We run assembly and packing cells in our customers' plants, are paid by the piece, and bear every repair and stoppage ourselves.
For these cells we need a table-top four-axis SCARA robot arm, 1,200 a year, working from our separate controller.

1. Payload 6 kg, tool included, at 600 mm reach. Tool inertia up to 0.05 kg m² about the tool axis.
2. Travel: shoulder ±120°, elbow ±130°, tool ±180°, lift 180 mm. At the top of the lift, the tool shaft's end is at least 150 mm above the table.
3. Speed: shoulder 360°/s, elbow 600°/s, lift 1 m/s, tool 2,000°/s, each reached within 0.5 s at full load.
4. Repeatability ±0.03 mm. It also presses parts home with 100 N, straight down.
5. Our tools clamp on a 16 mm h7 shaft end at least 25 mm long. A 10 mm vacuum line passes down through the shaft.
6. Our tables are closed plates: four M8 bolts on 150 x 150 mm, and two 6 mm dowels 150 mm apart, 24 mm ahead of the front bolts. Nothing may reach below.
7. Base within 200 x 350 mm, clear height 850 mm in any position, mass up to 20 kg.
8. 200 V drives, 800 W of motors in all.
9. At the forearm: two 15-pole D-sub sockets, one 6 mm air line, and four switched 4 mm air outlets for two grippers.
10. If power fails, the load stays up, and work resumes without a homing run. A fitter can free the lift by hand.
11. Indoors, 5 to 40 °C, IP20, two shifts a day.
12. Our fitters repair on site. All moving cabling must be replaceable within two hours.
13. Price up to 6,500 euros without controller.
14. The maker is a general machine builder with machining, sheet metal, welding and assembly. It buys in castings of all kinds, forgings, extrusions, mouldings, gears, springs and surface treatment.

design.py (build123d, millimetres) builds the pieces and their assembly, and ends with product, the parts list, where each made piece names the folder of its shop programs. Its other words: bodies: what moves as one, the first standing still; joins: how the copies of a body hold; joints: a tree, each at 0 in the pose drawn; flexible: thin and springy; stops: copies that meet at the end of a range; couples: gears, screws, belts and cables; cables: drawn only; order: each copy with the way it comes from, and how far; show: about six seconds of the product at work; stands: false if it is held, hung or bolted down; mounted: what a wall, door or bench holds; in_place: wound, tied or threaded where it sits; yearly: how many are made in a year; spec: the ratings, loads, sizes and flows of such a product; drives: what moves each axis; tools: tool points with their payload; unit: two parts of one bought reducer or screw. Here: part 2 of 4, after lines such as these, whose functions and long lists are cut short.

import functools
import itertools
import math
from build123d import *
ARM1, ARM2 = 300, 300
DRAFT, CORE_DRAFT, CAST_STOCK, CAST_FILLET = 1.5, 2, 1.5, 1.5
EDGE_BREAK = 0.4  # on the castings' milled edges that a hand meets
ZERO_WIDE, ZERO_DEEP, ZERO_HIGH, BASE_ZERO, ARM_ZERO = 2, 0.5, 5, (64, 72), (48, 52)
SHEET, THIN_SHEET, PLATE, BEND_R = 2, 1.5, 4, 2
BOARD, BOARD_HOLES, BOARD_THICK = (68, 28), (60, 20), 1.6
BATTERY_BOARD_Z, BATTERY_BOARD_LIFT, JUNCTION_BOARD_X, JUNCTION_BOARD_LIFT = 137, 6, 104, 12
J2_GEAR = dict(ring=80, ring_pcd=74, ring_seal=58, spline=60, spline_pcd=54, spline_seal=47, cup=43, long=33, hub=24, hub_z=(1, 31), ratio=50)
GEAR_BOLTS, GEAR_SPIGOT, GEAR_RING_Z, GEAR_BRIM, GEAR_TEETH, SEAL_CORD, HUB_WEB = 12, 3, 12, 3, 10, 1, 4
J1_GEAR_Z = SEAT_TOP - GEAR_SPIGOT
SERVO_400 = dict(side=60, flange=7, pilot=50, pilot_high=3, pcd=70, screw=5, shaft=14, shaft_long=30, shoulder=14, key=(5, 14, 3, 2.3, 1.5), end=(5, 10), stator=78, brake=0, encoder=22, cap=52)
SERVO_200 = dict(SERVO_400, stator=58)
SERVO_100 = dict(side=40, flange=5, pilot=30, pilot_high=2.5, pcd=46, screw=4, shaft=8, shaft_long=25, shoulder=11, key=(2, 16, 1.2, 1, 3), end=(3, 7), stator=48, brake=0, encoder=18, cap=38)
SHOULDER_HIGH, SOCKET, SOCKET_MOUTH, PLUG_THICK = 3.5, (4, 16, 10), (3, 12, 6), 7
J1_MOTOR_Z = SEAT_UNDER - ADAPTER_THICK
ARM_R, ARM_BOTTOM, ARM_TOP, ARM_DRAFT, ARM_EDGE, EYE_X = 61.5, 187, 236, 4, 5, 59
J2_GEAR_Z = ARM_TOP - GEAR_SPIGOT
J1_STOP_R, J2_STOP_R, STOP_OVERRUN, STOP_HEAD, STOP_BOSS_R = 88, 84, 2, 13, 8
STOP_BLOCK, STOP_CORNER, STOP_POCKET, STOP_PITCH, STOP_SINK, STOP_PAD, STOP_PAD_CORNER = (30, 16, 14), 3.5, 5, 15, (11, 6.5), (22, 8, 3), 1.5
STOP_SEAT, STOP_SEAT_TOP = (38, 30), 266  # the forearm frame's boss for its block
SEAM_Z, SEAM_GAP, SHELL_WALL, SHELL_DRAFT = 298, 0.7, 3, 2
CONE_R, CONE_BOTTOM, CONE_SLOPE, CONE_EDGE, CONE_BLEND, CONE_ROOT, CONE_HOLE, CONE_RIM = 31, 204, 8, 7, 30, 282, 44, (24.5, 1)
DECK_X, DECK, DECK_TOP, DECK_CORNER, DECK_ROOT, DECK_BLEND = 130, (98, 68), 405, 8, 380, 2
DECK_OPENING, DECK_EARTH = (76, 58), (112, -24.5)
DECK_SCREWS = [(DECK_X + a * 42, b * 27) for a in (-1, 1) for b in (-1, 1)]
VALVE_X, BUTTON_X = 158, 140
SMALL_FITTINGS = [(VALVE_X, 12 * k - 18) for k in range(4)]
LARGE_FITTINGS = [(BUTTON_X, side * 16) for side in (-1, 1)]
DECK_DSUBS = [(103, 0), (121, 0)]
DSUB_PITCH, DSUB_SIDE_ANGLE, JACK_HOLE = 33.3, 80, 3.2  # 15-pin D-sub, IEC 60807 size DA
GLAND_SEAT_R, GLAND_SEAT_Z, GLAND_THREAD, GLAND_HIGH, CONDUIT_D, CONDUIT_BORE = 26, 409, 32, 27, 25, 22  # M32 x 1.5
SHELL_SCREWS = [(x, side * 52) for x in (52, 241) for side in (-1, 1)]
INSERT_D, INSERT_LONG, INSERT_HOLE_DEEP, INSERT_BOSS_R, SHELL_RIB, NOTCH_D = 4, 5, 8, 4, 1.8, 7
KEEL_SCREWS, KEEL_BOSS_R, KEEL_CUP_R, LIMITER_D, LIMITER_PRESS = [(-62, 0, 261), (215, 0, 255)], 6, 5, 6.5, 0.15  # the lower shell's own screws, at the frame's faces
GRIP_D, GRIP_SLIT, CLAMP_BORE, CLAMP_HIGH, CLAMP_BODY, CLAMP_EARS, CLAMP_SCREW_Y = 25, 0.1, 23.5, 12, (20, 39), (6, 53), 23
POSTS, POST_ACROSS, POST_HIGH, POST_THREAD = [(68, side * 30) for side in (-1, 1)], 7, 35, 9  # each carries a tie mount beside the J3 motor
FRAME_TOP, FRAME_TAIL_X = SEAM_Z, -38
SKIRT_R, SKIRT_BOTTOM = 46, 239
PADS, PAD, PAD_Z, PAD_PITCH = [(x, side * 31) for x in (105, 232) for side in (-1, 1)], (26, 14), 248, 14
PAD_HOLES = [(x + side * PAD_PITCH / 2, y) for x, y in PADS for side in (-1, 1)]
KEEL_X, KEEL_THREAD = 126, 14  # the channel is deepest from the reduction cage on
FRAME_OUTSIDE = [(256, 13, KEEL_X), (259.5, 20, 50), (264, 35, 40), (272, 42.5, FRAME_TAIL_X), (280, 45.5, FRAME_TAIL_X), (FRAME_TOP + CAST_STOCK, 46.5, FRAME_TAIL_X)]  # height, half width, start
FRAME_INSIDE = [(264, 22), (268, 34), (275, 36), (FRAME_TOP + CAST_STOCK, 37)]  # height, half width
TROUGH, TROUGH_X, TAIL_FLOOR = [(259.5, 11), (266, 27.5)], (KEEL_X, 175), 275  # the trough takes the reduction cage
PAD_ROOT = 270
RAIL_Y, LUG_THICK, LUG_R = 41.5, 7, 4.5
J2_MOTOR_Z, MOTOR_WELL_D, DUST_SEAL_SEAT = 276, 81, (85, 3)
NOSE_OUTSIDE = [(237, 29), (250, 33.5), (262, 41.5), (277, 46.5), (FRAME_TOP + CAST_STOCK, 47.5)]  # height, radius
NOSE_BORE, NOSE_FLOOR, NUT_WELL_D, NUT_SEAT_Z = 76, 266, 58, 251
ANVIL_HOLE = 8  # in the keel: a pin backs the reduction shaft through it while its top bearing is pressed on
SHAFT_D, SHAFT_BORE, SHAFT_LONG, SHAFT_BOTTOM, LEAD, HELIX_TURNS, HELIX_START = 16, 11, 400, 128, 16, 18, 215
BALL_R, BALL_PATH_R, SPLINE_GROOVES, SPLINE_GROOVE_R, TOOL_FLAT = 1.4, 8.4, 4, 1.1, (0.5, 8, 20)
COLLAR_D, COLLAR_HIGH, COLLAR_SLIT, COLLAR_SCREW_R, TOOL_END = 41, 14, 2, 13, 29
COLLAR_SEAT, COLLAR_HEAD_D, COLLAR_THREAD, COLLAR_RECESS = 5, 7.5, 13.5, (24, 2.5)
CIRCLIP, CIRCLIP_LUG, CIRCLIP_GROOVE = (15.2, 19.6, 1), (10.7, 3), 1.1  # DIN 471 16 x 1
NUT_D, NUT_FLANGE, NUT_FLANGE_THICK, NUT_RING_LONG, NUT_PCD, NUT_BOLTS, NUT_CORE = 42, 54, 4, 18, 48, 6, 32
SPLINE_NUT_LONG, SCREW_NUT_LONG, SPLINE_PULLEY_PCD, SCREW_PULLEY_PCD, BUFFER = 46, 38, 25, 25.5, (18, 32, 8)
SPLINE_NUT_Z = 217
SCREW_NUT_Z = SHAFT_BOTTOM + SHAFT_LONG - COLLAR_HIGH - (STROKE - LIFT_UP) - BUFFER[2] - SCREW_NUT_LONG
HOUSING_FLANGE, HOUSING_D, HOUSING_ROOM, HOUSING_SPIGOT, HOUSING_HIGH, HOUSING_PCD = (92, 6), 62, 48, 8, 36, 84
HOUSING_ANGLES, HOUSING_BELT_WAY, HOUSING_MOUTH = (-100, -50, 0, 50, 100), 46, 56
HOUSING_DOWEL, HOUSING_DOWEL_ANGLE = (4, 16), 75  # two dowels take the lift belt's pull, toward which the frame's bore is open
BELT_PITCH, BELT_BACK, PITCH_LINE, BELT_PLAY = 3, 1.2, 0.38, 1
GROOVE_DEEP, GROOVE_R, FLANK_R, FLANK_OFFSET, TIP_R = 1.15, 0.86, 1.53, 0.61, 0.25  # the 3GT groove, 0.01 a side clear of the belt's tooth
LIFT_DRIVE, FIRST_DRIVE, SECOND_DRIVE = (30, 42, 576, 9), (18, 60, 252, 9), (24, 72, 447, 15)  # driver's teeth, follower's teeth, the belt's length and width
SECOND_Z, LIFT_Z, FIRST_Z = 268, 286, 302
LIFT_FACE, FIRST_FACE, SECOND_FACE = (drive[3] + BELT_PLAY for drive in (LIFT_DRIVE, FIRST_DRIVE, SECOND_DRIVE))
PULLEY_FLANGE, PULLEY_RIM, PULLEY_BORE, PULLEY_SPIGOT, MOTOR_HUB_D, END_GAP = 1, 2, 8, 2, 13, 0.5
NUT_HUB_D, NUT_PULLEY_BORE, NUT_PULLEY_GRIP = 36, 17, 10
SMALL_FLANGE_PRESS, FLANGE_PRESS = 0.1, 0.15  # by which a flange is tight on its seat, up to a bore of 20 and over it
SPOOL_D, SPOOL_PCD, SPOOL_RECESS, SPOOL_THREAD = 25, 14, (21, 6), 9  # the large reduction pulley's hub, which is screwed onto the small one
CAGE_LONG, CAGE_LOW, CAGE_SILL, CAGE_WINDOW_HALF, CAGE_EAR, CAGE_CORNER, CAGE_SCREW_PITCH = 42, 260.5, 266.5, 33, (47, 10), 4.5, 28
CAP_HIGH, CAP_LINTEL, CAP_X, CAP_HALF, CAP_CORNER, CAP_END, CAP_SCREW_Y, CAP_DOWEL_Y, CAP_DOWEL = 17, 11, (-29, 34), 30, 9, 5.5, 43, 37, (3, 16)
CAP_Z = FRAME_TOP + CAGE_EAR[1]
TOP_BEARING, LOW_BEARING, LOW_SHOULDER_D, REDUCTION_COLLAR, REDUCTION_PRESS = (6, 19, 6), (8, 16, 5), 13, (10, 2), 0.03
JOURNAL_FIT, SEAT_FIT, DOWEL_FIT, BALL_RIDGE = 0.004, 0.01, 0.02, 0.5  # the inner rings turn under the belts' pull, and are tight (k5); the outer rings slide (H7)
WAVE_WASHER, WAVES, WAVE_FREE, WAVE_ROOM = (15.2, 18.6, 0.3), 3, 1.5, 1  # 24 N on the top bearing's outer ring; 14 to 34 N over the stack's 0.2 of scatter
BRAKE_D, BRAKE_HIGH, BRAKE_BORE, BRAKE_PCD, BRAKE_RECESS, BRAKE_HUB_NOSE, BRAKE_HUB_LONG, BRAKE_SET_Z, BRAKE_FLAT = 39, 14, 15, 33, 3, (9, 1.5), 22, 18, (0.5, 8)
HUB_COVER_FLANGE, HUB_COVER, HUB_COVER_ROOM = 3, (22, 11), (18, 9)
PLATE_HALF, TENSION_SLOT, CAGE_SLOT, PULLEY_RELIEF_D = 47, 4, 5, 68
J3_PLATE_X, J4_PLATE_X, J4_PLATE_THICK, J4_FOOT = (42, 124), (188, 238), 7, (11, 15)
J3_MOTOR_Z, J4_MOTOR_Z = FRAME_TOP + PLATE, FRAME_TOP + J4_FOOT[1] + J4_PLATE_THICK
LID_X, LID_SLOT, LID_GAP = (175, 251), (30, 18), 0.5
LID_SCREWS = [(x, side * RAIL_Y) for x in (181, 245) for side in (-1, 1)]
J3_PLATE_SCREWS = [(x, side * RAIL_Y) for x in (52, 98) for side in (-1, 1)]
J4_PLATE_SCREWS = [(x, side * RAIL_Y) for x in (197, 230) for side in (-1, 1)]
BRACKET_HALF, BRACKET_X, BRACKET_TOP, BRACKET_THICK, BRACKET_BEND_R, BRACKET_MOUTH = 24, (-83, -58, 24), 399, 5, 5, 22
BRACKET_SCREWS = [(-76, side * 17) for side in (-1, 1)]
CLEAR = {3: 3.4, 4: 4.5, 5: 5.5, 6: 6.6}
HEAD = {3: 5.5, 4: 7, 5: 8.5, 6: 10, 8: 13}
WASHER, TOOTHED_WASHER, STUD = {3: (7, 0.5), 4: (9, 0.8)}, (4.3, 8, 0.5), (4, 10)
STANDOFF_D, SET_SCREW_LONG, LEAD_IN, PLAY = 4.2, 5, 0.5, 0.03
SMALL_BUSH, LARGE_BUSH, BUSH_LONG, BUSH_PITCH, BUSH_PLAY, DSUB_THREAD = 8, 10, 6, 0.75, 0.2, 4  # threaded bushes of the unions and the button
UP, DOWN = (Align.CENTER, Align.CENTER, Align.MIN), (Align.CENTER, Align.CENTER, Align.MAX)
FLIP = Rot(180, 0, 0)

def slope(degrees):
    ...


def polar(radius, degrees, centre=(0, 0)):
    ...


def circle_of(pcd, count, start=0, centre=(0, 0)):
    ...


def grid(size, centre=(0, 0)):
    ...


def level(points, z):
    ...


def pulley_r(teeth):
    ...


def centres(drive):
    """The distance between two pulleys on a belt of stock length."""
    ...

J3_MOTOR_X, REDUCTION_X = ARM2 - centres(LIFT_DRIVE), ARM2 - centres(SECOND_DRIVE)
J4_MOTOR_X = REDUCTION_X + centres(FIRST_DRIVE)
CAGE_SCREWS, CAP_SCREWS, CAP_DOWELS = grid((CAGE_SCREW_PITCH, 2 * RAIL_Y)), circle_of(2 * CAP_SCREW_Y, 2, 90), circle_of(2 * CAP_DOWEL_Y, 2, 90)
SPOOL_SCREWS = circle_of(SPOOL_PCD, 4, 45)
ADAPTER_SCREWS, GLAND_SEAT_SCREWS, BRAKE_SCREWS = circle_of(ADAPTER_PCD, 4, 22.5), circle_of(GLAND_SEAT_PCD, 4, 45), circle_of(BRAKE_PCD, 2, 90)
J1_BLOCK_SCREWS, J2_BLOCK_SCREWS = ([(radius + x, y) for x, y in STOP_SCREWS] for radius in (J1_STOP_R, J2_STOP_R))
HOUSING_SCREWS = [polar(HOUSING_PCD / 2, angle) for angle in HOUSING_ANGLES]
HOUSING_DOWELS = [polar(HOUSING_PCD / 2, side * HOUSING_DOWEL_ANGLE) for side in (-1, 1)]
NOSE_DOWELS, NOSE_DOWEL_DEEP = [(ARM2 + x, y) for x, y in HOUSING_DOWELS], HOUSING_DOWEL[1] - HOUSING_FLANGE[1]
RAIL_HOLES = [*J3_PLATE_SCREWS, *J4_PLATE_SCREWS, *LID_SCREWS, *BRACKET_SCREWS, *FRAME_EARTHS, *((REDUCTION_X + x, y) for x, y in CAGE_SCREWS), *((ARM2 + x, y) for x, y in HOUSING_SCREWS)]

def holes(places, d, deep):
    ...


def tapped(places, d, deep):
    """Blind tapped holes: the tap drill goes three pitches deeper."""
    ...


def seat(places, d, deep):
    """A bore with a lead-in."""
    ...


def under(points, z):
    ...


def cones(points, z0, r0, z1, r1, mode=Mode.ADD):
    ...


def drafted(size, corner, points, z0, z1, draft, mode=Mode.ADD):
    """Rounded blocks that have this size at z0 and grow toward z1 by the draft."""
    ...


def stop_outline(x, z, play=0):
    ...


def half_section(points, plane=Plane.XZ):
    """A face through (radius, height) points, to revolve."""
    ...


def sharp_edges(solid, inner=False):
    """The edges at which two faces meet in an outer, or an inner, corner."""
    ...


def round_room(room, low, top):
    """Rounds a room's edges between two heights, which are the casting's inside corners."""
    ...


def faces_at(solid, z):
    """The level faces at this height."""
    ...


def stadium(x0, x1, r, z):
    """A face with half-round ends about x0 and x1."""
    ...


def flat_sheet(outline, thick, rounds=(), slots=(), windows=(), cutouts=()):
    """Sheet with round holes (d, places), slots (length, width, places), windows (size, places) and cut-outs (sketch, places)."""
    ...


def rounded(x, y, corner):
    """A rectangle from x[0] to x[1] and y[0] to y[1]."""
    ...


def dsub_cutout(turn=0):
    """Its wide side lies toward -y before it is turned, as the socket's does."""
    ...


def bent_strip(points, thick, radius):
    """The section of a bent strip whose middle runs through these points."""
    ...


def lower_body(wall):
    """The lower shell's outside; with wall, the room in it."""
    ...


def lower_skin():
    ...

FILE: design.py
@functools.cache
def lower_room():
    with BuildPart() as room:
        add(lower_body(SHELL_WALL))
        cones(SHELL_SCREWS, PAD_Z, NOTCH_D / 2 + 2.4, FRAME_TOP - LUG_THICK, NOTCH_D / 2 + 1.8, Mode.SUBTRACT)
        for x, y, z in KEEL_SCREWS:
            cones([(x, y)], z - 10, KEEL_CUP_R + SHELL_WALL, z, KEEL_CUP_R + SHELL_WALL - 0.5, Mode.SUBTRACT)
        drafted((SHELL_RIB, 12), 0.5, [(x, y + math.copysign(10, y)) for x, y in SHELL_SCREWS[2:]], FRAME_TOP - LUG_THICK - 1, PAD_Z, 0.6, Mode.SUBTRACT)
    return room.part


def lower_openings():
    """The upper shell's screws pass right through their wells, and bear on the frame's lugs."""
    with BuildPart() as openings:
        cones([(0, 0)], PAD_Z, SKIRT_R + 2.1, J2_MOTOR_Z + 6, SKIRT_R + 1.5)
        for x, d in ((ARM2, CONE_HOLE), (ARM2 + CONE_HOLE / 2, ZERO_WIDE)):  # the notch is the roll's zero mark, for the lower collar's slit
            cones([(x, 0)], CONE_BOTTOM - CONE_RIM[1] - 1, d / 2 + 0.1, CONE_BOTTOM + SHELL_WALL + 1, d / 2 - 0.1)
        drafted((PAD[0] + 2, PAD[1] + 2), 4, PADS, PAD_ROOT + 2, PAD_Z - 2, 1)
        drafted((STOP_SEAT[0] + 2, STOP_SEAT[1] + 2), 4, [(J2_STOP_R, 0)], PAD_ROOT - 6, PAD_Z - 2, 1)
        cones(SHELL_SCREWS, PAD_Z, NOTCH_D / 2 + 0.5, FRAME_TOP - LUG_THICK + 1, NOTCH_D / 2)
        for x, y, z in KEEL_SCREWS:
            cones([(x, y)], z - 10, KEEL_CUP_R + 0.3, z - SHELL_WALL, KEEL_CUP_R)
            with Locations((x, y, z - SHELL_WALL)):
                Cylinder(LIMITER_D / 2, SHELL_WALL + 1, align=UP)
    return openings.solids()


def make_lower_shell():
    with BuildPart() as shell:
        add(lower_skin())
        add([lower_room(), *lower_openings()], mode=Mode.SUBTRACT)
    return shell.part


DECK_JACKS = [(x, y + side * DSUB_PITCH / 2) for x, y in DECK_DSUBS for side in (-1, 1)]
SMALL_BUSHES = [*SMALL_FITTINGS, (BUTTON_X, 0)]


def make_user_panel():
    outline = rounded((DECK_X - DECK[0] / 2 + 1, DECK_X + DECK[0] / 2 - 1), (1 - DECK[1] / 2, DECK[1] / 2 - 1), DECK_CORNER - 1)
    rounds = [(CLEAR[3], DECK_SCREWS), (SMALL_BUSH + BUSH_PLAY, SMALL_BUSHES), (LARGE_BUSH + BUSH_PLAY, LARGE_FITTINGS), (JACK_HOLE, DECK_JACKS), (STUD[0], [DECK_EARTH])]
    return flat_sheet(outline, SHEET, rounds, cutouts=[(dsub_cutout(90), DECK_DSUBS)])


# Forearm frame and what it carries

@functools.cache
def frame_skin():
    top, skirt, pad = FRAME_TOP + CAST_STOCK, SKIRT_BOTTOM - CAST_STOCK, PAD_Z - CAST_STOCK
    with BuildPart() as skin:
        loft([stadium(start, ARM2 - 10, r, z) for z, r, start in FRAME_OUTSIDE], ruled=True)
        cones([(0, 0)], skirt, SKIRT_R, top, SKIRT_R + (top - skirt) * slope(DRAFT))
        nose = [(ARM2 + r, z) for z, r in NOSE_OUTSIDE]
        revolve(half_section([(ARM2, nose[0][1]), *nose, (ARM2, top)]), Axis((ARM2, 0, 0), (0, 0, 1)))
        drafted(PAD, 3, PADS, pad, PAD_ROOT, DRAFT)
        drafted(STOP_SEAT, 3, [(J2_STOP_R, 0)], pad, PAD_ROOT, DRAFT)
        for x, y, z in KEEL_SCREWS:
            cones([(x, y)], z - CAST_STOCK, KEEL_BOSS_R, z + 12, KEEL_BOSS_R + 0.4)
        fillet(sharp_edges(skin.part, inner=True), CAST_FILLET)
        drafted((2 * LUG_R + 0.4, 18), LUG_R, [(x, y - math.copysign(9 - LUG_R, y)) for x, y in SHELL_SCREWS], FRAME_TOP - LUG_THICK, top, DRAFT)
    return skin.part


@functools.cache
def frame_room():
    """What the upper die forms: the channel, the motor's well and the well of the spline nut."""
    top, floor = FRAME_TOP + CAST_STOCK, J2_MOTOR_Z + 1
    with BuildPart() as well:
        steps = [(0, NOSE_OUTSIDE[0][0]), (NUT_D / 2 - 1.8, NOSE_OUTSIDE[0][0]), (NUT_D / 2 - 1.1, NUT_SEAT_Z + 1), (NUT_WELL_D / 2 - 1.8, NUT_SEAT_Z + 1), (NUT_WELL_D / 2 - 1.1, NOSE_FLOOR + 1),
                 (NOSE_BORE / 2 - 2.1, NOSE_FLOOR + 1), (NOSE_BORE / 2 - 1.1, top), (0, top)]
        revolve(half_section([(ARM2 + r, z) for r, z in steps]), Axis((ARM2, 0, 0), (0, 0, 1)))
        round_room(well.part, NOSE_OUTSIDE[0][0], top)
    with BuildPart() as room:
        loft([stadium(FRAME_TAIL_X, ARM2 - 10, r, z) for z, r in FRAME_INSIDE], ruled=True)
        cones([(0, 0)], SKIRT_BOTTOM, SKIRT_R + 2, floor, SKIRT_R, Mode.SUBTRACT)
        with Locations((0, 0, TAIL_FLOOR)):
            Box(2 * SKIRT_R, 2 * SKIRT_R, TAIL_FLOOR - PAD_Z, align=(Align.MAX, Align.CENTER, Align.MAX), mode=Mode.SUBTRACT)
        cones([(0, 0)], floor, MOTOR_WELL_D / 2 - 1.9, top, MOTOR_WELL_D / 2 - 1.1)
        drafted((STOP_BLOCK[0], STOP_BLOCK[1]), 5, [(J2_STOP_R, 0)], STOP_SEAT_TOP, PAD_Z, CORE_DRAFT, Mode.SUBTRACT)
        round_room(room.part, NOSE_OUTSIDE[0][0], top)
        loft([stadium(*TROUGH_X, r, z) for z, r in TROUGH])
        add(well.part)
    return room.part


def frame_pocket():
    """What the lower die forms: the reducer's pocket and the motor's pilot hole."""
    ring, pilot, ceiling, low = J2_GEAR["ring"] / 2, SERVO_200["pilot"] / 2, J2_GEAR_Z + J2_GEAR["long"] - 1, SKIRT_BOTTOM - CAST_STOCK
    with BuildPart() as pocket:
        revolve(half_section([(0, low), (ring - 1.1, low), (ring - 2.1, ceiling), (pilot - 1.1, ceiling), (pilot - 1.6, J2_MOTOR_Z + 1), (0, J2_MOTOR_Z + 1)]))
        round_room(pocket.part, low, J2_MOTOR_Z)
    return pocket.part


def make_forearm_frame():
    gear_top, nose_bottom = J2_GEAR_Z + J2_GEAR["long"], NOSE_OUTSIDE[0][0]
    with BuildPart() as frame:
        add(frame_skin())
        add([frame_room(), frame_pocket()], mode=Mode.SUBTRACT)
        split(bisect_by=Plane.XY.offset(FRAME_TOP), keep=Keep.BOTTOM)
        holes([(0, 0, FRAME_TOP)], MOTOR_WELL_D, FRAME_TOP - J2_MOTOR_Z)
        seat([(0, 0, J2_MOTOR_Z)], SERVO_200["pilot"], J2_MOTOR_Z - gear_top + 1)
        seat([(ARM2, 0, FRAME_TOP)], NOSE_BORE, FRAME_TOP - NOSE_FLOOR)
        holes([(ARM2, 0, FRAME_TOP)], NUT_WELL_D, FRAME_TOP - NUT_SEAT_Z)
        seat([(ARM2, 0, NUT_SEAT_Z)], NUT_D, NUT_SEAT_Z - nose_bottom)
        tapped(level(RAIL_HOLES, FRAME_TOP), 4, 12)
        holes(level(NOSE_DOWELS, FRAME_TOP), HOUSING_DOWEL[0] - DOWEL_FIT, NOSE_DOWEL_DEEP + 1)
        holes(level(NOSE_DOWELS, FRAME_TOP), HOUSING_DOWEL[0] - 0.2, NOSE_DOWEL_DEEP + 2)
        holes([(REDUCTION_X, 0, CAGE_LOW)], ANVIL_HOLE, CAGE_LOW - PAD_Z)
        holes(level(SHELL_SCREWS, FRAME_TOP), CLEAR[3], LUG_THICK)
        holes([(0, 0, SKIRT_BOTTOM)], 2 * SKIRT_R + 2, CAST_STOCK)
        holes(level(PADS, PAD_Z), PAD[0] + 6, CAST_STOCK)
        holes([(J2_STOP_R, 0, PAD_Z)], STOP_SEAT[0] + 12, CAST_STOCK)
        holes(KEEL_SCREWS, 2 * KEEL_BOSS_R + 4, CAST_STOCK)
        chamfer([edge for z in (SKIRT_BOTTOM, PAD_Z) for face in faces_at(frame.part, z) for edge in face.outer_wire().edges()], EDGE_BREAK)
        extrude(stop_outline(J2_STOP_R, PAD_Z), STOP_POCKET, mode=Mode.SUBTRACT)
        seat(under([(0, 0)], SKIRT_BOTTOM), *DUST_SEAL_SEAT)
        seat(under([(0, 0)], SKIRT_BOTTOM + DUST_SEAL_SEAT[1]), J2_GEAR["ring"], gear_top - SKIRT_BOTTOM - DUST_SEAL_SEAT[1])
        holes(level(circle_of(J2_GEAR["ring_pcd"], GEAR_BOLTS), J2_MOTOR_Z), 3, J2_MOTOR_Z - gear_top)
        holes(level(circle_of(SERVO_200["pcd"], 4, 45), J2_MOTOR_Z), 5, J2_MOTOR_Z - gear_top)
        holes(level(circle_of(NUT_PCD, NUT_BOLTS, centre=(ARM2, 0)), NUT_SEAT_Z), 3, NUT_SEAT_Z - nose_bottom)
        tapped(under(PAD_HOLES, PAD_Z), 4, 9)
        holes(level(J2_BLOCK_SCREWS, STOP_SEAT_TOP), 6, STOP_SEAT_TOP - PAD_Z)
        holes([Pos(*place) * FLIP for place in KEEL_SCREWS], 4, KEEL_THREAD)
        holes(under([(0, -SKIRT_R)], SKIRT_BOTTOM), ZERO_WIDE, ZERO_HIGH)
    return frame.part


def housing_profile():
    """Outside and inside of the screw nut's housing, (radius, height) from the frame's top."""
    (flange_d, thick), spigot, c, seat_z = HOUSING_FLANGE, (NOSE_BORE - PLAY) / 2, LEAD_IN, HOUSING_HIGH - NUT_RING_LONG + NUT_FLANGE_THICK
    outside = [(spigot - c, -HOUSING_SPIGOT), (spigot, c - HOUSING_SPIGOT), (spigot, 0), (flange_d / 2 - c, 0), (flange_d / 2, c), (flange_d / 2, thick - c), (flange_d / 2 - c, thick),
               (HOUSING_D / 2, thick), (HOUSING_D / 2, HOUSING_HIGH - c), (HOUSING_D / 2 - c, HOUSING_HIGH)]
    inside = [(HOUSING_MOUTH / 2 + c, -HOUSING_SPIGOT), (HOUSING_MOUTH / 2, c - HOUSING_SPIGOT), (HOUSING_MOUTH / 2, 0), (HOUSING_ROOM / 2, 0), (HOUSING_ROOM / 2, seat_z), (NUT_D / 2, seat_z),
              (NUT_D / 2, HOUSING_HIGH - c), (NUT_D / 2 + c, HOUSING_HIGH)]
    return outside, inside


def make_nut_housing():
    outside, inside = housing_profile()
    with BuildPart() as housing:
        revolve(half_section(outside + inside[::-1]))
        holes(level(HOUSING_SCREWS, HOUSING_FLANGE[1]), CLEAR[4], HOUSING_FLANGE[1])
        holes(level(HOUSING_DOWELS, HOUSING_FLANGE[1]), HOUSING_DOWEL[0] + DOWEL_FIT, HOUSING_FLANGE[1])
        tapped(level(circle_of(NUT_PCD, NUT_BOLTS), HOUSING_HIGH), 3, 9)
        Box(NOSE_BORE, HOUSING_BELT_WAY, HOUSING_SPIGOT, align=(Align.MAX, Align.CENTER, Align.MAX), mode=Mode.SUBTRACT)
    return housing.part


def motor_screws(x):
    return circle_of(SERVO_100["pcd"], 4, 45, (x, 0))


PLATE_STANDOFFS = grid(BOARD_HOLES[::-1], (JUNCTION_BOARD_X, 0))


def make_j3_motor_plate():
    rounds = [(SERVO_100["pilot"] + 0.3, [(J3_MOTOR_X, 0)]), (4, motor_screws(J3_MOTOR_X) + POSTS), (STANDOFF_D, PLATE_STANDOFFS), (PULLEY_RELIEF_D, [(REDUCTION_X, 0)])]
    return flat_sheet(rounded(J3_PLATE_X, (-PLATE_HALF, PLATE_HALF), 4), PLATE, rounds, [(CLEAR[4] + TENSION_SLOT, CLEAR[4], J3_PLATE_SCREWS)])


def tension_slots(places, z, deep):
    with BuildSketch(Plane.XY.offset(z)) as slots:
        with Locations(*places):
            SlotOverall(CAGE_SLOT + TENSION_SLOT, CAGE_SLOT)
    extrude(slots.sketch, -deep, mode=Mode.SUBTRACT)


def j4_plate_outline():
    return Pos(0, 0, J4_MOTOR_Z) * rounded(J4_PLATE_X, (-PLATE_HALF, PLATE_HALF), 2)


def make_j4_motor_plate():
    """An aluminium bridge over the first belt. Its feet stand on the frame's bare rails, and lead the motor's heat into them at about 2.5 W/K."""
    (foot, high), axis = J4_FOOT, (J4_MOTOR_X, 0, J4_MOTOR_Z)
    with BuildPart() as plate:
        extrude(j4_plate_outline(), FRAME_TOP - J4_MOTOR_Z)
        with Locations((J4_MOTOR_X, 0, FRAME_TOP)):
            Box(2 * PLATE_HALF, 2 * (PLATE_HALF - foot), high, align=UP, mode=Mode.SUBTRACT)
        seat([axis], SERVO_100["pilot"], J4_PLATE_THICK)
        holes(level(motor_screws(J4_MOTOR_X), J4_MOTOR_Z), 4, J4_PLATE_THICK)
        tension_slots(J4_PLATE_SCREWS, J4_MOTOR_Z, J4_MOTOR_Z - FRAME_TOP)
    return plate.part


def make_channel_lid():
    """With the two motor plates, it closes the frame's channel into a box, against twist. The J4 plate's feet stand in its notches."""
    notch = J4_PLATE_X[1] - J4_PLATE_X[0] + TENSION_SLOT + 2 * LID_GAP, 2 * (J4_FOOT[0] + LID_GAP)
    return flat_sheet(rounded(LID_X, (-PLATE_HALF, PLATE_HALF), 4), SHEET, [(CLEAR[4], LID_SCREWS)], [(*LID_SLOT, [(J4_MOTOR_X - TENSION_SLOT, 0)])],
                      [(notch, [(sum(J4_PLATE_X) / 2, side * PLATE_HALF) for side in (-1, 1)])])


def make_conduit_bracket():
    foot, upright, tip = BRACKET_X
    mid = BRACKET_THICK / 2
    with BuildPart() as bracket:
        path = [(foot, FRAME_TOP + mid), (upright + mid, FRAME_TOP + mid), (upright + mid, BRACKET_TOP - mid), (tip, BRACKET_TOP - mid)]
        extrude(Plane.XZ * bent_strip(path, BRACKET_THICK, BRACKET_BEND_R), BRACKET_HALF, both=True)
        holes(level(BRACKET_SCREWS, FRAME_TOP + BRACKET_THICK) + level(GLAND_SEAT_SCREWS, BRACKET_TOP), CLEAR[4], BRACKET_THICK)
        holes([(0, 0, BRACKET_TOP)], GLAND_THREAD + 0.5, BRACKET_THICK)
        with Locations((0, 0, BRACKET_TOP)):  # the finished harness goes in sideways
            Box(tip, BRACKET_MOUTH, BRACKET_THICK, align=(Align.MIN, Align.CENTER, Align.MAX), mode=Mode.SUBTRACT)
    return bracket.part


GLAND_SEAT_HIGH = GLAND_SEAT_Z - BRACKET_TOP


def make_gland_seat():
    """One is the gland's nut in the cable box. The other stands on the bracket and reaches through the shell, which so bears no cable load."""
    with BuildPart() as gland_seat:
        Cylinder(GLAND_SEAT_R, GLAND_SEAT_HIGH, align=UP)
        chamfer(gland_seat.edges().filter_by(GeomType.CIRCLE), LEAD_IN)
        holes([(0, 0, GLAND_SEAT_HIGH)], GLAND_THREAD, GLAND_SEAT_HIGH)
        holes(level(GLAND_SEAT_SCREWS, GLAND_SEAT_HIGH), 4, GLAND_SEAT_HIGH)
    return gland_seat.part


CLAMP_MOUNTS = [(x, y) for x, y in GLAND_SEAT_SCREWS if x > 0]
CLAMP_SCREW, CLAMP_THREAD = (Pos(CLAMP_EARS[0], side * CLAMP_SCREW_Y, CLAMP_HIGH / 2) * Rot(0, 90, 0) for side in (1, -1))


def clamp_outline():
    with BuildSketch() as outline:
        for size in (CLAMP_BODY, CLAMP_EARS):
            Rectangle(*size, align=(Align.MIN, Align.CENTER))
        fillet(outline.vertices().group_by(Axis.X)[-1], 2)
        Circle(CLAMP_BORE / 2, mode=Mode.SUBTRACT)
    return outline.sketch


def make_harness_clamp():
    """Two of these are drawn face to face round the rubber grip by two M3, and are then screwed to a gland seat."""
    with BuildPart() as clamp:
        extrude(clamp_outline(), CLAMP_HIGH)
        holes(level(CLAMP_MOUNTS, CLAMP_HIGH), CLEAR[4], CLAMP_HIGH)
        holes([CLAMP_SCREW], CLEAR[3], CLAMP_EARS[0])
        holes([CLAMP_THREAD], 3, CLAMP_EARS[0])
    return clamp.part

def cage_outlines():
    """The reduction cage's outside and its window, which is open above, across the forearm."""
    ear, half = CAGE_EAR[0], CAGE_WINDOW_HALF
    outside = [(11, CAGE_LOW), (half - 2, CAGE_SILL + 1.5), (half + 2, CAGE_SILL + 10), (half + 2, FRAME_TOP), (ear, FRAME_TOP), (ear, CAP_Z)]
    window = [(17, CAGE_SILL), (half - 5, CAGE_SILL + 7), (half - 5, FRAME_TOP - 5), (half, FRAME_TOP + 1), (half, CAP_Z + 2 * CAGE_CORNER)]
    return [side + [(-y, z) for y, z in side[::-1]] for side in (outside, window)]


def cage_window():
    with BuildSketch() as window:
        Polygon(*cage_outlines()[1], align=None)
        fillet(window.vertices(), CAGE_CORNER)
    return window.sketch


TOP_SEAT, LOW_SEAT = (TOP_BEARING[1] + SEAT_FIT, CAP_LINTEL - BRAKE_RECESS), (LOW_BEARING[1] + SEAT_FIT, LOW_BEARING[2])
DOWEL_TIGHT, DOWEL_FREE = CAP_DOWEL[0] - DOWEL_FIT, CAP_DOWEL[0] + DOWEL_FIT


def make_reduction_cage():
    """A cradle for the low bearing. Shaft, pulleys and belts go into it from above, and the cap closes it."""
    with BuildPart() as cage:
        with BuildSketch(Plane.YZ):
            Polygon(*cage_outlines()[0], align=None)
            add(cage_window(), mode=Mode.SUBTRACT)
        extrude(amount=CAGE_LONG / 2, both=True)
        holes([(0, 0, CAGE_SILL)], LOW_SHOULDER_D, CAGE_SILL - CAGE_LOW)
        seat([(0, 0, CAGE_SILL)], *LOW_SEAT)
        holes(level(CAP_SCREWS, CAP_Z), 4, CAGE_EAR[1])
        holes(level(CAP_DOWELS, CAP_Z), DOWEL_TIGHT, CAGE_EAR[1])
        tension_slots(CAGE_SCREWS, CAP_Z, CAGE_EAR[1])
    return cage.part


def cap_outline():
    with BuildSketch(Plane.XY.offset(CAP_HIGH)) as outline:
        add(rounded(CAP_X, (-CAP_HALF, CAP_HALF), CAP_CORNER))
        RectangleRounded(2 * CAP_END, 2 * CAGE_EAR[0], 2)
        fillet([v for v in outline.vertices() if abs(abs(v.X) - CAP_END) + abs(abs(v.Y) - CAP_HALF) < 1e-6], CAP_CORNER)
    return outline.sketch


def make_cage_cap():
    """It stands on two dowels, and roofs the large pulley and its belt. The top bearing's seat and the recess that centres the brake are bored in line."""
    floor = CAP_HIGH - BRAKE_RECESS
    with BuildPart() as cap:
        extrude(cap_outline(), -CAP_HIGH)
        Box(2 * CAP_X[1], 2 * CAGE_WINDOW_HALF, CAP_HIGH - CAP_LINTEL, align=UP, mode=Mode.SUBTRACT)
        seat([(0, 0, CAP_HIGH)], BRAKE_D, BRAKE_RECESS)
        seat([(0, 0, floor)], *TOP_SEAT)
        holes(level(BRAKE_SCREWS, floor), 3, TOP_SEAT[1])
        holes(level(CAP_SCREWS, CAP_HIGH), CLEAR[4], CAP_HIGH)
        holes(level(CAP_DOWELS, CAP_HIGH), DOWEL_FREE, CAP_HIGH)
    return cap.part


def hub_cover_profile():
    """(radius, height) from the dome's top down to the flange's rim."""
    (d, high), c = HUB_COVER, LEAD_IN
    return [(d / 2 - 3 * c, high), (d / 2, high - 3 * c), (d / 2, HUB_COVER_FLANGE), (BRAKE_D / 2 - c, HUB_COVER_FLANGE), (BRAKE_D / 2, HUB_COVER_FLANGE - c), (BRAKE_D / 2, 0)]


def make_hub_cover():
    """It keeps leads and tubes off the J4 brake's hub, and is held by the brake's screws."""
    with BuildPart() as cover:
        revolve(half_section([(0, HUB_COVER[1]), *hub_cover_profile(), (0, 0)]))
        holes(under([(0, 0)], 0), *HUB_COVER_ROOM)
        holes(level(BRAKE_SCREWS, HUB_COVER_FLANGE), CLEAR[3], HUB_COVER_FLANGE)
    return cover.part


REDUCTION_Z, BRAKE_Z = CAGE_SILL - LOW_BEARING[2], CAP_Z + CAP_HIGH - BRAKE_RECESS
TOP_BEARING_Z = BRAKE_Z - WAVE_ROOM - TOP_BEARING[2]
REDUCTION_END = BRAKE_Z - WAVE_ROOM + BRAKE_HUB_LONG - REDUCTION_Z
JOURNALS = [(bore + JOURNAL_FIT, z - REDUCTION_Z, z - REDUCTION_Z + wide) for (bore, _, wide), z in ((TOP_BEARING, TOP_BEARING_Z), (LOW_BEARING, REDUCTION_Z))]  # diameter, from, to
COLLAR_POCKET = (REDUCTION_COLLAR[0] + 1, CAGE_SILL + REDUCTION_COLLAR[1] - SECOND_Z + PULLEY_FLANGE)


def reduction_profile(stock=0):
    """From the top end down to the collar: the hub's stub, top journal, the large pulley's pilot, the small pulley's press seat. And the low journal, from its tip. Stock is left on the journals for grinding."""
    (collar_d, collar), stub, r, c = REDUCTION_COLLAR, (TOP_BEARING[0] - 0.01) / 2, (PULLEY_BORE - 0.01) / 2, LEAD_IN
    (top_r, shoulder, start), (low_r, _, low) = ((d / 2 + stock, z0, z1) for d, z0, z1 in JOURNALS)
    seat_top, tight = SECOND_Z + SECOND_FACE - 1 - REDUCTION_Z, (PULLEY_BORE + REDUCTION_PRESS) / 2
    upper = [(stub - c, REDUCTION_END), (stub, REDUCTION_END - c), (stub, start), (top_r, start - c), (top_r, shoulder), (r - 0.2, shoulder), (r, shoulder - 0.2), (r, seat_top + c), (tight, seat_top),
             (tight, low + collar), (collar_d / 2, low + collar)]
    return upper, [(low_r - stock - c, 0), (low_r, c + stock), (low_r, low), (collar_d / 2, low)]


def make_reduction_shaft():
    """It carries the brake's torque only: the two pulleys are screwed to each other."""
    upper, lower = reduction_profile()
    with BuildPart() as shaft:
        revolve(half_section([(0, 0), *lower, *upper[::-1], (0, REDUCTION_END)]))
        with Locations((TOP_BEARING[0] / 2 - BRAKE_FLAT[0], 0, REDUCTION_END)):
            Box(PULLEY_BORE, PULLEY_BORE, BRAKE_FLAT[1], align=(Align.MIN, Align.CENTER, Align.MAX), mode=Mode.SUBTRACT)
    return shaft.part


# Pulleys are turned from hobbed 3GT pulley stock; their teeth begin at z = 0. The shafts stand upright, so each pulley has a flange below, and one of each pair,
# on the long lift belt both, a flange above as well.

def flange_seat_r(teeth):
    return math.floor(4 * (pulley_r(teeth) - GROOVE_DEEP) - 1) / 4


def groove_arcs(teeth):
    """Start, middle and end of the arcs over one pitch: tip, flank, root, flank, tip and land."""
    rim = pulley_r(teeth)
    root = Vector(rim - GROOVE_DEEP + GROOVE_R, 0)
    flank = root + Vector(math.sqrt((FLANK_R - GROOVE_R) ** 2 - FLANK_OFFSET ** 2), -FLANK_OFFSET)
    to_tip, apart = rim - TIP_R, FLANK_R + TIP_R
    tip = flank.normalized().rotate(Axis.Z, math.degrees(math.acos((to_tip ** 2 + flank.length ** 2 - apart ** 2) / (2 * to_tip * flank.length)))) * to_tip
    a, b, c = flank + (root - flank).normalized() * FLANK_R, flank + (tip - flank).normalized() * FLANK_R, tip.normalized() * rim
    side = [(start, centre + ((start + end) / 2 - centre).normalized() * (start - centre).length, end) for start, end, centre in ((a, b, flank), (b, c, tip))]
    other = [tuple(Vector(p.X, -p.Y) for p in arc[::-1]) for arc in side[::-1]]
    return [*other, (other[-1][-1], Vector(rim - GROOVE_DEEP, 0), a), *side, (c, Vector(*polar(rim, 180 / teeth)), other[0][0].rotate(Axis.Z, 360 / teeth))]


def pulley_stock(teeth):
    arcs = groove_arcs(teeth)
    return Face(Wire([Edge.make_three_point_arc(*(p.rotate(Axis.Z, 360 * k / teeth) for p in arc)) for k in range(teeth) for arc in arcs]))


def pulley_end(teeth, face, way, hub_d=0, end=0):
    """(radius, height) from a pulley's end to its teeth, which begin at face: a hub if there is one, then the flange's seat."""
    r, z = flange_seat_r(teeth), face + way * PULLEY_FLANGE
    hub = [(hub_d / 2 - LEAD_IN, end), (hub_d / 2, end - way * LEAD_IN), (hub_d / 2, z)] * bool(hub_d)
    return [*hub, (r, z), (r, face)]


def pulley_body(teeth, face, lower, upper=()):
    extrude(pulley_stock(teeth), face, dir=(0, 0, 1))
    for end in filter(None, (lower, upper)):
        revolve(half_section([(0, end[0][1]), *end, (0, end[-1][1])]))


def reamed_bore(low, top):
    seat([(0, 0, top)], PULLEY_BORE, top - low)
    seat(under([(0, 0)], low), PULLEY_BORE, top - low)


J3_PULLEY_ENDS, J4_PULLEY_ENDS = ((rise - SERVO_100["shaft_long"] - END_GAP, rise - SHOULDER_HIGH) for rise in (J3_MOTOR_Z - LIFT_Z, J4_MOTOR_Z - FIRST_Z))
KEYWAY = (SERVO_100["key"][0], PULLEY_BORE / 2 + SERVO_100["key"][3])
SPOOL_LOW = SECOND_Z + SECOND_FACE - FIRST_Z
SCREW_PULLEY_TOP, SPLINE_PULLEY_LOW = SCREW_NUT_Z + PULLEY_SPIGOT - LIFT_Z, SPLINE_NUT_Z + SPLINE_NUT_LONG - PULLEY_SPIGOT - SECOND_Z
SCREW_PULLEY_SEAT, SPLINE_PULLEY_SEAT = SCREW_PULLEY_TOP - PULLEY_SPIGOT - NUT_PULLEY_GRIP, SPLINE_PULLEY_LOW + PULLEY_SPIGOT + NUT_PULLEY_GRIP


def motor_pulley_body(teeth, low, top):
    return teeth, LIFT_FACE, pulley_end(teeth, 0, -1, MOTOR_HUB_D, low), pulley_end(teeth, LIFT_FACE, 1, MOTOR_HUB_D, top)


SMALL_BODY = SECOND_DRIVE[0], SECOND_FACE, pulley_end(SECOND_DRIVE[0], 0, -1), []
LARGE_BODY = FIRST_DRIVE[1], FIRST_FACE, pulley_end(FIRST_DRIVE[1], 0, -1, SPOOL_D, SPOOL_LOW), []
SCREW_BODY = LIFT_DRIVE[1], LIFT_FACE, pulley_end(LIFT_DRIVE[1], 0, -1), pulley_end(LIFT_DRIVE[1], LIFT_FACE, 1, NUT_HUB_D, SCREW_PULLEY_TOP)
SPLINE_BODY = SECOND_DRIVE[1], SECOND_FACE, pulley_end(SECOND_DRIVE[1], 0, -1, NUT_HUB_D, SPLINE_PULLEY_LOW), []


def motor_pulley(teeth, low, top):
    """Keyed, and clamped against the shaft's shoulder by the end screw and its washer."""
    with BuildPart() as pulley:
        pulley_body(*motor_pulley_body(teeth, low, top))
        reamed_bore(low, top)
        with Locations((0, 0, low)):
            Box(KEYWAY[1], KEYWAY[0], top - low, align=(Align.MIN, Align.CENTER, Align.MIN), mode=Mode.SUBTRACT)
    return pulley.part


def nut_pulley(body, nut_end, pcd):
    """A pulley that is centred on a nut and screwed to its face; nut_end is the end of its hub, looking at the nut."""
    with BuildPart() as pulley:
        pulley_body(*body)
        long = pulley.part.bounding_box().size.Z
        holes([nut_end], NUT_PULLEY_BORE, long)
        seat([nut_end], NUT_CORE, PULLEY_SPIGOT)
        holes([nut_end * Pos(x, y) for x, y in circle_of(pcd, 4, 45)], CLEAR[3], long)
        holes([nut_end * Pos(x, y, -PULLEY_SPIGOT - NUT_PULLEY_GRIP) for x, y in circle_of(pcd, 4, 45)], 6, long)
    return pulley.part


def make_j3_motor_pulley():
    return motor_pulley(LIFT_DRIVE[0], *J3_PULLEY_ENDS)


def make_j4_motor_pulley():
    return motor_pulley(FIRST_DRIVE[0], *J4_PULLEY_ENDS)


def make_end_washer():
    return ring(CLEAR[3], MOTOR_HUB_D, SHEET)


def make_large_reduction_pulley():
    """Four M3 draw its hub onto the small pulley (10 Nm by friction, against 3.2), whose upper flange it is."""
    with BuildPart() as pulley:
        pulley_body(*LARGE_BODY)
        holes([(0, 0, FIRST_FACE)], *SPOOL_RECESS)
        reamed_bore(SPOOL_LOW, FIRST_FACE - SPOOL_RECESS[1])
        holes(level(SPOOL_SCREWS, FIRST_FACE), CLEAR[3], FIRST_FACE - SPOOL_LOW)
    return pulley.part


def make_small_reduction_pulley():
    with BuildPart() as pulley:
        pulley_body(*SMALL_BODY)
        holes(under([(0, 0)], -PULLEY_FLANGE), *COLLAR_POCKET)
        reamed_bore(COLLAR_POCKET[1] - PULLEY_FLANGE, SECOND_FACE)
        tapped(level(SPOOL_SCREWS, SECOND_FACE), 3, SPOOL_THREAD)
    return pulley.part


def make_screw_pulley():
    return nut_pulley(SCREW_BODY, Pos(0, 0, SCREW_PULLEY_TOP), SCREW_PULLEY_PCD)


def make_spline_pulley():
    return nut_pulley(SPLINE_BODY, Pos(0, 0, SPLINE_PULLEY_LOW) * FLIP, SPLINE_PULLEY_PCD)


def make_pulley_flange(teeth):
    seat_d = 2 * flange_seat_r(teeth)
    return ring(seat_d - (FLANGE_PRESS if seat_d > 20 else SMALL_FLANGE_PRESS), round(2 * (pulley_r(teeth) + PULLEY_RIM)), PULLEY_FLANGE)


COLLAR_SCREW = Pos(COLLAR_SCREW_R, COLLAR_SEAT, COLLAR_HIGH / 2) * Rot(-90, 0, 0)


def make_stop_collar():
    with BuildPart() as collar:
        Cylinder(COLLAR_D / 2, COLLAR_HIGH, align=UP)
        holes([(0, 0, COLLAR_HIGH)], SHAFT_D, COLLAR_HIGH)
        chamfer(collar.edges().filter_by(GeomType.CIRCLE), LEAD_IN)
        Box(COLLAR_D, COLLAR_SLIT, COLLAR_HIGH, align=(Align.MIN, Align.CENTER, Align.MIN), mode=Mode.SUBTRACT)
        tapped([COLLAR_SCREW], 4, COLLAR_THREAD)
        holes([COLLAR_SCREW], CLEAR[4], COLLAR_SEAT)
        holes([COLLAR_SCREW * FLIP], COLLAR_HEAD_D, COLLAR_D)
        holes([(0, 0, COLLAR_HIGH)], *COLLAR_RECESS)  # for the circlip that backs the upper collar
    return collar.part


def ring(bore, outside, high):
    with BuildPart() as part:
        Cylinder(outside / 2, high, align=UP)
        Cylinder(bore / 2, high, align=UP, mode=Mode.SUBTRACT)
    return part.part


def make_buffer():
    return ring(*BUFFER)


# Boards, with the places of their plugs
BATTERY_BOARD_PLUGS = {"controller": (-13, 7), "forearm": (13, 7), "J1 encoder": (-15, -7), "battery": (18, -7)}
JUNCTION_BOARD_PLUGS = {"base": (14, -8), "valve": (-2, -8), "button": (-12.5, -8), "J3 brake": (-22, -8), "J4 brake": (28, 0), "J3 encoder": (17, 8), "J4 encoder": (0, 8), "J2 encoder": (-17, 8)}


def make_battery_board():
    return flat_sheet(rounded((-BOARD[0] / 2, BOARD[0] / 2), (-BOARD[1] / 2, BOARD[1] / 2), 2), BOARD_THICK, [(3.2, grid(BOARD_HOLES))])


def make_junction_board():
    return make_battery_board()


# Bought units

def make_circular_spline(gear):
    inside, outside = gear["cup"] / 2 + 0.1, (gear["spline"] - PLAY) / 2
    with BuildPart() as spline:
        revolve(half_section([(inside, 0), (outside - LEAD_IN, 0), (outside, LEAD_IN), (outside, GEAR_TEETH), (inside, GEAR_TEETH)]))
        seal_groove(gear["spline_seal"], 0, 1)
        holes(under(circle_of(gear["spline_pcd"], GEAR_BOLTS), 0), 3, GEAR_TEETH - 2)
    return spline.part


def seal_groove(d, z, way):
    r, half, deep = d / 2, 0.7 * SEAL_CORD, way * 0.78 * SEAL_CORD
    revolve(half_section([(r - half, z), (r + half, z), (r + half, z + deep), (r - half, z + deep)]), mode=Mode.SUBTRACT)


def roller_track(gear, play):
    """The crossed rollers' V between the output bearing's rings."""
    r, middle = gear["spline"] / 2 + play, (GEAR_RING_Z + gear["long"] - GEAR_BRIM) / 2
    return [(r, middle - 3), (r + 3, middle), (r, middle + 3)]


def make_output_inner_ring(gear):
    inside, outside, top = gear["cup"] / 2 + 2, gear["spline"] / 2 - PLAY, gear["long"] - GEAR_BRIM - 1
    with BuildPart() as inner:
        revolve(half_section([(inside, GEAR_TEETH), (outside, GEAR_TEETH), *roller_track(gear, -PLAY), (outside, top), (inside, top)]))
    return inner.part


def make_output_outer_ring(gear):
    inside, outside, top = gear["spline"] / 2, (gear["ring"] - PLAY) / 2, gear["long"] - GEAR_BRIM
    with BuildPart() as outer:
        revolve(half_section([(outside, GEAR_RING_Z), (inside, GEAR_RING_Z), *roller_track(gear, 0), (inside, top), (outside, top)]))
        holes(level(circle_of(gear["ring_pcd"], GEAR_BOLTS), top), CLEAR[3], top)
    return outer.part


def make_flexspline(gear):
    cup, rim, top = gear["cup"] / 2, (gear["ring"] - PLAY) / 2, gear["long"]
    with BuildPart() as flexspline:
        revolve(half_section([(cup - 0.6, 1), (cup, 1), (cup, top - GEAR_BRIM), (rim, top - GEAR_BRIM), (rim, top - LEAD_IN), (rim - LEAD_IN, top), (cup + 4, top), (cup + 4, top - 2), (cup - 0.6, top - 2)]))
        seal_groove(gear["ring_seal"], top, -1)
        holes(level(circle_of(gear["ring_pcd"], GEAR_BOLTS), top), CLEAR[3], GEAR_BRIM)
    return flexspline.part


# Where each motor's shaft ends in its reducer, looking out of the shaft
J1_SHAFT_END = Pos(0, 0, J1_MOTOR_Z + SERVO_400["shaft_long"] - J1_GEAR_Z)
J2_SHAFT_END = Pos(0, 0, J2_MOTOR_Z - SERVO_200["shaft_long"] - J2_GEAR_Z) * FLIP


def make_wave_generator(gear, shaft_end):
    """Keyed. The end screw draws the web in its bore onto the shaft's end, which sets the cam's depth and takes the thrust both ways."""
    (low, top), (key, _, _, keyway, _), shaft, (screw, _) = gear["hub_z"], SERVO_400["key"], SERVO_400["shaft"], SERVO_400["end"]
    with BuildPart() as generator:
        cam = gear["cup"] / 2 - 0.65
        revolve(half_section([(0, 1), (cam - LEAD_IN, 1), (cam, 1 + LEAD_IN), (cam, GEAR_TEETH - 1 - LEAD_IN), (cam - LEAD_IN, GEAR_TEETH - 1), (0, GEAR_TEETH - 1)]))
        with Locations((0, 0, low)):
            Cylinder(gear["hub"] / 2, top - low, align=UP)
        holes([shaft_end], shaft, top - low)
        holes([shaft_end * Pos(0, 0, HUB_WEB)], CLEAR[screw], HUB_WEB)
        holes([shaft_end * Pos(0, 0, HUB_WEB) * FLIP], HEAD[screw] + 1.5, top - low)
        with Locations(shaft_end):
            Box(shaft / 2 + keyway, key, top - low, align=(Align.MIN, Align.CENTER, Align.MAX), mode=Mode.SUBTRACT)
    return generator.part


def key_place(servo):
    """The floor of a shaft's key seat, looking out of it."""
    _, long, deep, _, back = servo["key"]
    return Pos(servo["shaft"] / 2 - deep, 0, servo["shaft_long"] - back - long / 2) * Rot(0, 90, 0)


def make_key(servo, grown=0):
    wide, long, *_ = servo["key"]
    with BuildPart() as key:
        with BuildSketch():
            SlotOverall(long + grown, wide + grown)
        extrude(amount=wide)
    return key.part


def servo_sockets(servo):
    """How far behind the flange the sockets lie; they face +x."""
    tail = servo["stator"] + servo["brake"]
    return {"power": 8 - servo["stator"], "brake": 8 - tail, "encoder": -tail - servo["encoder"] / 2}


def servo_socket(servo, which):
    face, z = servo["side"] / 2 + SOCKET[0], servo_sockets(servo)[which]
    with Locations((face, 0, z)):
        Box(SOCKET[0] + 7, *SOCKET[1:], align=(Align.MAX, Align.CENTER, Align.CENTER))
        Box(*SOCKET_MOUTH, align=(Align.MAX, Align.CENTER, Align.CENTER), mode=Mode.SUBTRACT)


def servo_outline(servo, notched):
    with BuildSketch() as outline:
        Rectangle(servo["side"], servo["side"])
        Circle(servo["pcd"] / 2 + servo["screw"] - 0.5, mode=Mode.INTERSECT)
        with Locations(*circle_of(servo["pcd"], 4, 45)):
            Circle(HEAD[servo["screw"]] / 2 + 1.5 if notched else CLEAR[servo["screw"]] / 2, mode=Mode.SUBTRACT)
    return outline.sketch


def make_servo_stator(servo):
    with BuildPart() as stator:
        extrude(servo_outline(servo, False), -servo["flange"])
        extrude(servo_outline(servo, True), -servo["stator"])
        Cylinder((servo["pilot"] - PLAY) / 2, servo["pilot_high"], align=UP)
        chamfer(stator.edges().group_by(Axis.Z)[-1], LEAD_IN)
        servo_socket(servo, "power")
        holes([(0, 0, servo["pilot_high"])], servo["shaft"] + PLAY, servo["stator"] + servo["pilot_high"])
        holes([(0, 0, servo["pilot_high"])], servo["shoulder"] + PLAY, servo["pilot_high"] + 10)
        holes([(0, 0, -10)], servo["side"] / 2 + 1, servo["stator"] - 20)
    return stator.part


def make_servo_rotor(servo):
    with BuildPart() as rotor:
        with Locations((0, 0, servo["shaft_long"])):
            Cylinder(servo["shaft"] / 2 - 0.005, servo["shaft_long"] + servo["stator"] + servo["brake"] + 6, align=DOWN)
        chamfer(rotor.edges().group_by(Axis.Z)[-1], LEAD_IN)
        with Locations((0, 0, -10 - PLAY)):
            Cylinder(servo["side"] / 4, servo["stator"] - 20 - 2 * PLAY, align=DOWN)
        with Locations((0, 0, SHOULDER_HIGH)):
            Cylinder(servo["shoulder"] / 2 - 0.005, SHOULDER_HIGH + 11, align=DOWN)
        add(key_place(servo) * make_key(servo, -0.02), mode=Mode.SUBTRACT)
        holes([(0, 0, servo["shaft_long"])], *servo["end"])
    return rotor.part


def make_servo_brake(servo):
    with BuildPart() as brake:
        extrude(Pos(0, 0, -servo["stator"]) * servo_outline(servo, True), -servo["brake"])
        servo_socket(servo, "brake")
        holes([(0, 0, -servo["stator"])], servo["shaft"] + 1, servo["brake"])
    return brake.part


def make_servo_encoder(servo):
    tail = -servo["stator"] - servo["brake"]
    with BuildPart() as encoder:
        with Locations((0, 0, tail)):
            Cylinder(servo["cap"] / 2, servo["encoder"], align=DOWN)
        fillet(encoder.edges().group_by(Axis.Z)[0], 2)
        servo_socket(servo, "encoder")
        holes([(0, 0, tail)], servo["shaft"] + 1, 7)
    return encoder.part


def make_j4_brake():
    """Springs close it when its coil is off. Its body is its pilot, and its foot presses on the top bearing's wave washer."""
    with BuildPart() as brake:
        add(ring(BRAKE_BORE, BRAKE_D - PLAY, BRAKE_HIGH))
        chamfer(brake.edges().group_by(Axis.Z)[0].sort_by(SortBy.LENGTH)[-1], LEAD_IN)
        holes(level(BRAKE_SCREWS, BRAKE_HIGH), CLEAR[3], BRAKE_HIGH)
    return brake.part


def make_j4_brake_hub():
    """Its nose stands on the top bearing's inner ring."""
    nose_d, nose = BRAKE_HUB_NOSE
    with BuildPart() as hub:
        add([ring(TOP_BEARING[0], nose_d, nose), Pos(0, 0, nose) * ring(TOP_BEARING[0], BRAKE_BORE - 0.2, BRAKE_HUB_LONG - nose)])
        holes([Pos(BRAKE_BORE / 2, 0, BRAKE_SET_Z) * Rot(0, 90, 0)], 4, BRAKE_BORE / 2)
    return hub.part


def make_wave_washer():
    """At its free height, half of its travel into each face that it presses on."""
    (bore, outside, thick), count = WAVE_WASHER, 8 * WAVES
    rise = (WAVE_FREE - thick) / 2
    rims = [Edge.make_spline([Vector(x, y, (WAVE_ROOM - thick) / 2 + rise * math.cos(math.tau * WAVES * k / count)) for k, (x, y) in enumerate(circle_of(d, count))], periodic=True) for d in (bore, outside)]
    with BuildPart() as washer:
        extrude(Face.make_surface_from_curves(*rims), thick, dir=(0, 0, 1))
    return washer.part


def make_motor_plug():
    """An angled plug: its lead leaves along y."""
    with BuildPart() as plug:
        Box(PLUG_THICK, *SOCKET[1:], align=(Align.MIN, Align.CENTER, Align.CENTER))
        fillet(plug.edges().group_by(Axis.X)[-1].filter_by(Axis.Y), 2)
        Box(SOCKET_MOUTH[0], SOCKET_MOUTH[1] + PLAY, SOCKET_MOUTH[2] + PLAY, align=(Align.MAX, Align.CENTER, Align.CENTER))
    return plug.part


CIRCLIP_Z = SHAFT_LONG - COLLAR_RECESS[1]


def make_shaft():
    """The ball groove runs out through the top end, which enters the screw nut first."""
    with BuildPart() as shaft:
        Cylinder(SHAFT_D / 2, SHAFT_LONG, align=UP)
        chamfer(shaft.edges().filter_by(GeomType.CIRCLE), LEAD_IN)
        path = Edge.make_helix(LEAD, LEAD, BALL_PATH_R)
        turn = Solid.sweep(Face(Wire.make_circle(BALL_R, Plane(path @ 0, z_dir=path % 0))), path, is_frenet=True)
        for k in range(HELIX_TURNS):
            add(Pos(0, 0, SHAFT_LONG - COLLAR_HIGH / 2 - k * LEAD) * Rot(0, 0, HELIX_START) * turn, mode=Mode.SUBTRACT, clean=False)
        with PolarLocations(BALL_PATH_R, SPLINE_GROOVES):
            Cylinder(SPLINE_GROOVE_R, SHAFT_LONG, align=UP, mode=Mode.SUBTRACT)
        holes([(0, 0, SHAFT_LONG)], SHAFT_BORE, SHAFT_LONG)
        add(Pos(0, 0, CIRCLIP_Z) * ring(CIRCLIP[0], SHAFT_D + 2, CIRCLIP_GROOVE), mode=Mode.SUBTRACT)
        deep, start, end = TOOL_FLAT
        with Locations(Rot(0, 0, 225) * Pos(SHAFT_D / 2 - deep, 0, start)):
            Box(2, SHAFT_D, end - start, align=(Align.MIN, Align.CENTER, Align.MIN), mode=Mode.SUBTRACT)  # the tool's flat
    return shaft.part


def make_circlip():
    (bore, outside, thick), (reach, lug) = CIRCLIP, CIRCLIP_LUG
    with BuildPart() as circlip:
        with BuildSketch():
            Circle(outside / 2)
            Rectangle(reach, 2 * lug + 1, align=(Align.MIN, Align.CENTER))
            Circle(bore / 2, mode=Mode.SUBTRACT)
            Rectangle(reach, 1, align=(Align.MIN, Align.CENTER), mode=Mode.SUBTRACT)
            with Locations(*((bore / 2 + lug / 2, side * (lug + 1) / 2) for side in (-1, 1))):
                Circle(0.85, mode=Mode.SUBTRACT)
        extrude(amount=thick)
    return circlip.part


def nut_race(play):
    """The support bearing's track, from the flange's seat."""
    r, middle = NUT_CORE / 2 + play, NUT_FLANGE_THICK - NUT_RING_LONG / 2
    return [(r, middle - 5), (r + 2, middle - 3), (r + 2, middle + 3), (r, middle + 5)]


def make_nut_ring():
    """The flanged outer ring of a nut's support bearing; z = 0 is the flange's seat."""
    low, r = NUT_FLANGE_THICK - NUT_RING_LONG, (NUT_D - PLAY) / 2
    with BuildPart() as outer:
        revolve(half_section([(NUT_CORE / 2 + PLAY, low), *nut_race(PLAY), (NUT_CORE / 2 + PLAY, NUT_FLANGE_THICK), (NUT_FLANGE / 2, NUT_FLANGE_THICK), (NUT_FLANGE / 2, 0), (r, 0), (r, low + LEAD_IN), (r - LEAD_IN, low)]))
        holes(level(circle_of(NUT_PCD, NUT_BOLTS), NUT_FLANGE_THICK), CLEAR[3], NUT_FLANGE_THICK)
    return outer.part


def nut_body(low, long):
    bore, r = SHAFT_D / 2 + PLAY / 2, (NUT_CORE - PLAY) / 2
    revolve(half_section([(bore, low), (r, low), *nut_race(-PLAY / 2), (r, low + long), (bore, low + long)]))


SCREW_NUT_LOW, SPLINE_NUT_LOW = SCREW_NUT_Z - FRAME_TOP - HOUSING_HIGH, SPLINE_NUT_Z - NUT_SEAT_Z


def make_screw_nut():
    with BuildPart() as nut:
        nut_body(SCREW_NUT_LOW, SCREW_NUT_LONG)
        holes(under(circle_of(SCREW_PULLEY_PCD, 4, 45), SCREW_NUT_LOW), 3, 8)
    return nut.part


def make_spline_nut():
    with BuildPart() as nut:
        nut_body(SPLINE_NUT_LOW, SPLINE_NUT_LONG)
        with Locations((0, 0, SPLINE_NUT_LOW + 4)), PolarLocations(BALL_PATH_R, SPLINE_GROOVES):
            Cylinder(SPLINE_GROOVE_R - PLAY / 2, SPLINE_NUT_LONG - 8, align=UP)
        holes(level(circle_of(SPLINE_PULLEY_PCD, 4, 45), SPLINE_NUT_LOW + SPLINE_NUT_LONG), 3, 8)
    return nut.part


def make_belt(drive):
    """From the driver's axis along x to the follower's; its teeth are not drawn."""
    apart = centres(drive)

    def band(out):
        small, large = pulley_r(drive[0]) + out, pulley_r(drive[1]) + out
        angle = 90 + math.degrees(math.asin((large - small) / apart))
        a, b, c, d = polar(small, angle), polar(large, angle, (apart, 0)), polar(large, -angle, (apart, 0)), polar(small, -angle)
        return Face(Wire([Edge.make_line(a, b), Edge.make_three_point_arc(b, (apart + large, 0), c), Edge.make_line(c, d), Edge.make_three_point_arc(d, (-small, 0), a)]))

    with BuildPart() as belt:
        extrude(band(BELT_BACK), drive[3], dir=(0, 0, 1))
        extrude(band(0), drive[3], dir=(0, 0, 1), mode=Mode.SUBTRACT)
    return belt.part


def make_o_ring(bore, cord):
    with BuildPart() as seal:
        Torus((bore + cord) / 2, cord / 2)
    return seal.part


def make_dust_seal():
    """A collar in the skirt, with a lip that runs on the inner arm. The lip is 1 longer when free, and is drawn as fitted."""
    r, deep, lip = DUST_SEAL_SEAT[0] / 2, DUST_SEAL_SEAT[1], ARM_TOP - SKIRT_BOTTOM
    with BuildPart() as seal:
        revolve(half_section([(r - 2, deep), (r, deep), (r, 0), (SKIRT_R - 1, 0), (SKIRT_R, lip), (SKIRT_R - 1, lip), (r - 2, -1)]))
    return seal.part


def hexagon(across, high, z=0, mode=Mode.ADD):
    extrude(Pos(0, 0, z) * Face(Wire.make_polygon(circle_of(across / math.cos(math.pi / 6), 6))), high, mode=mode)
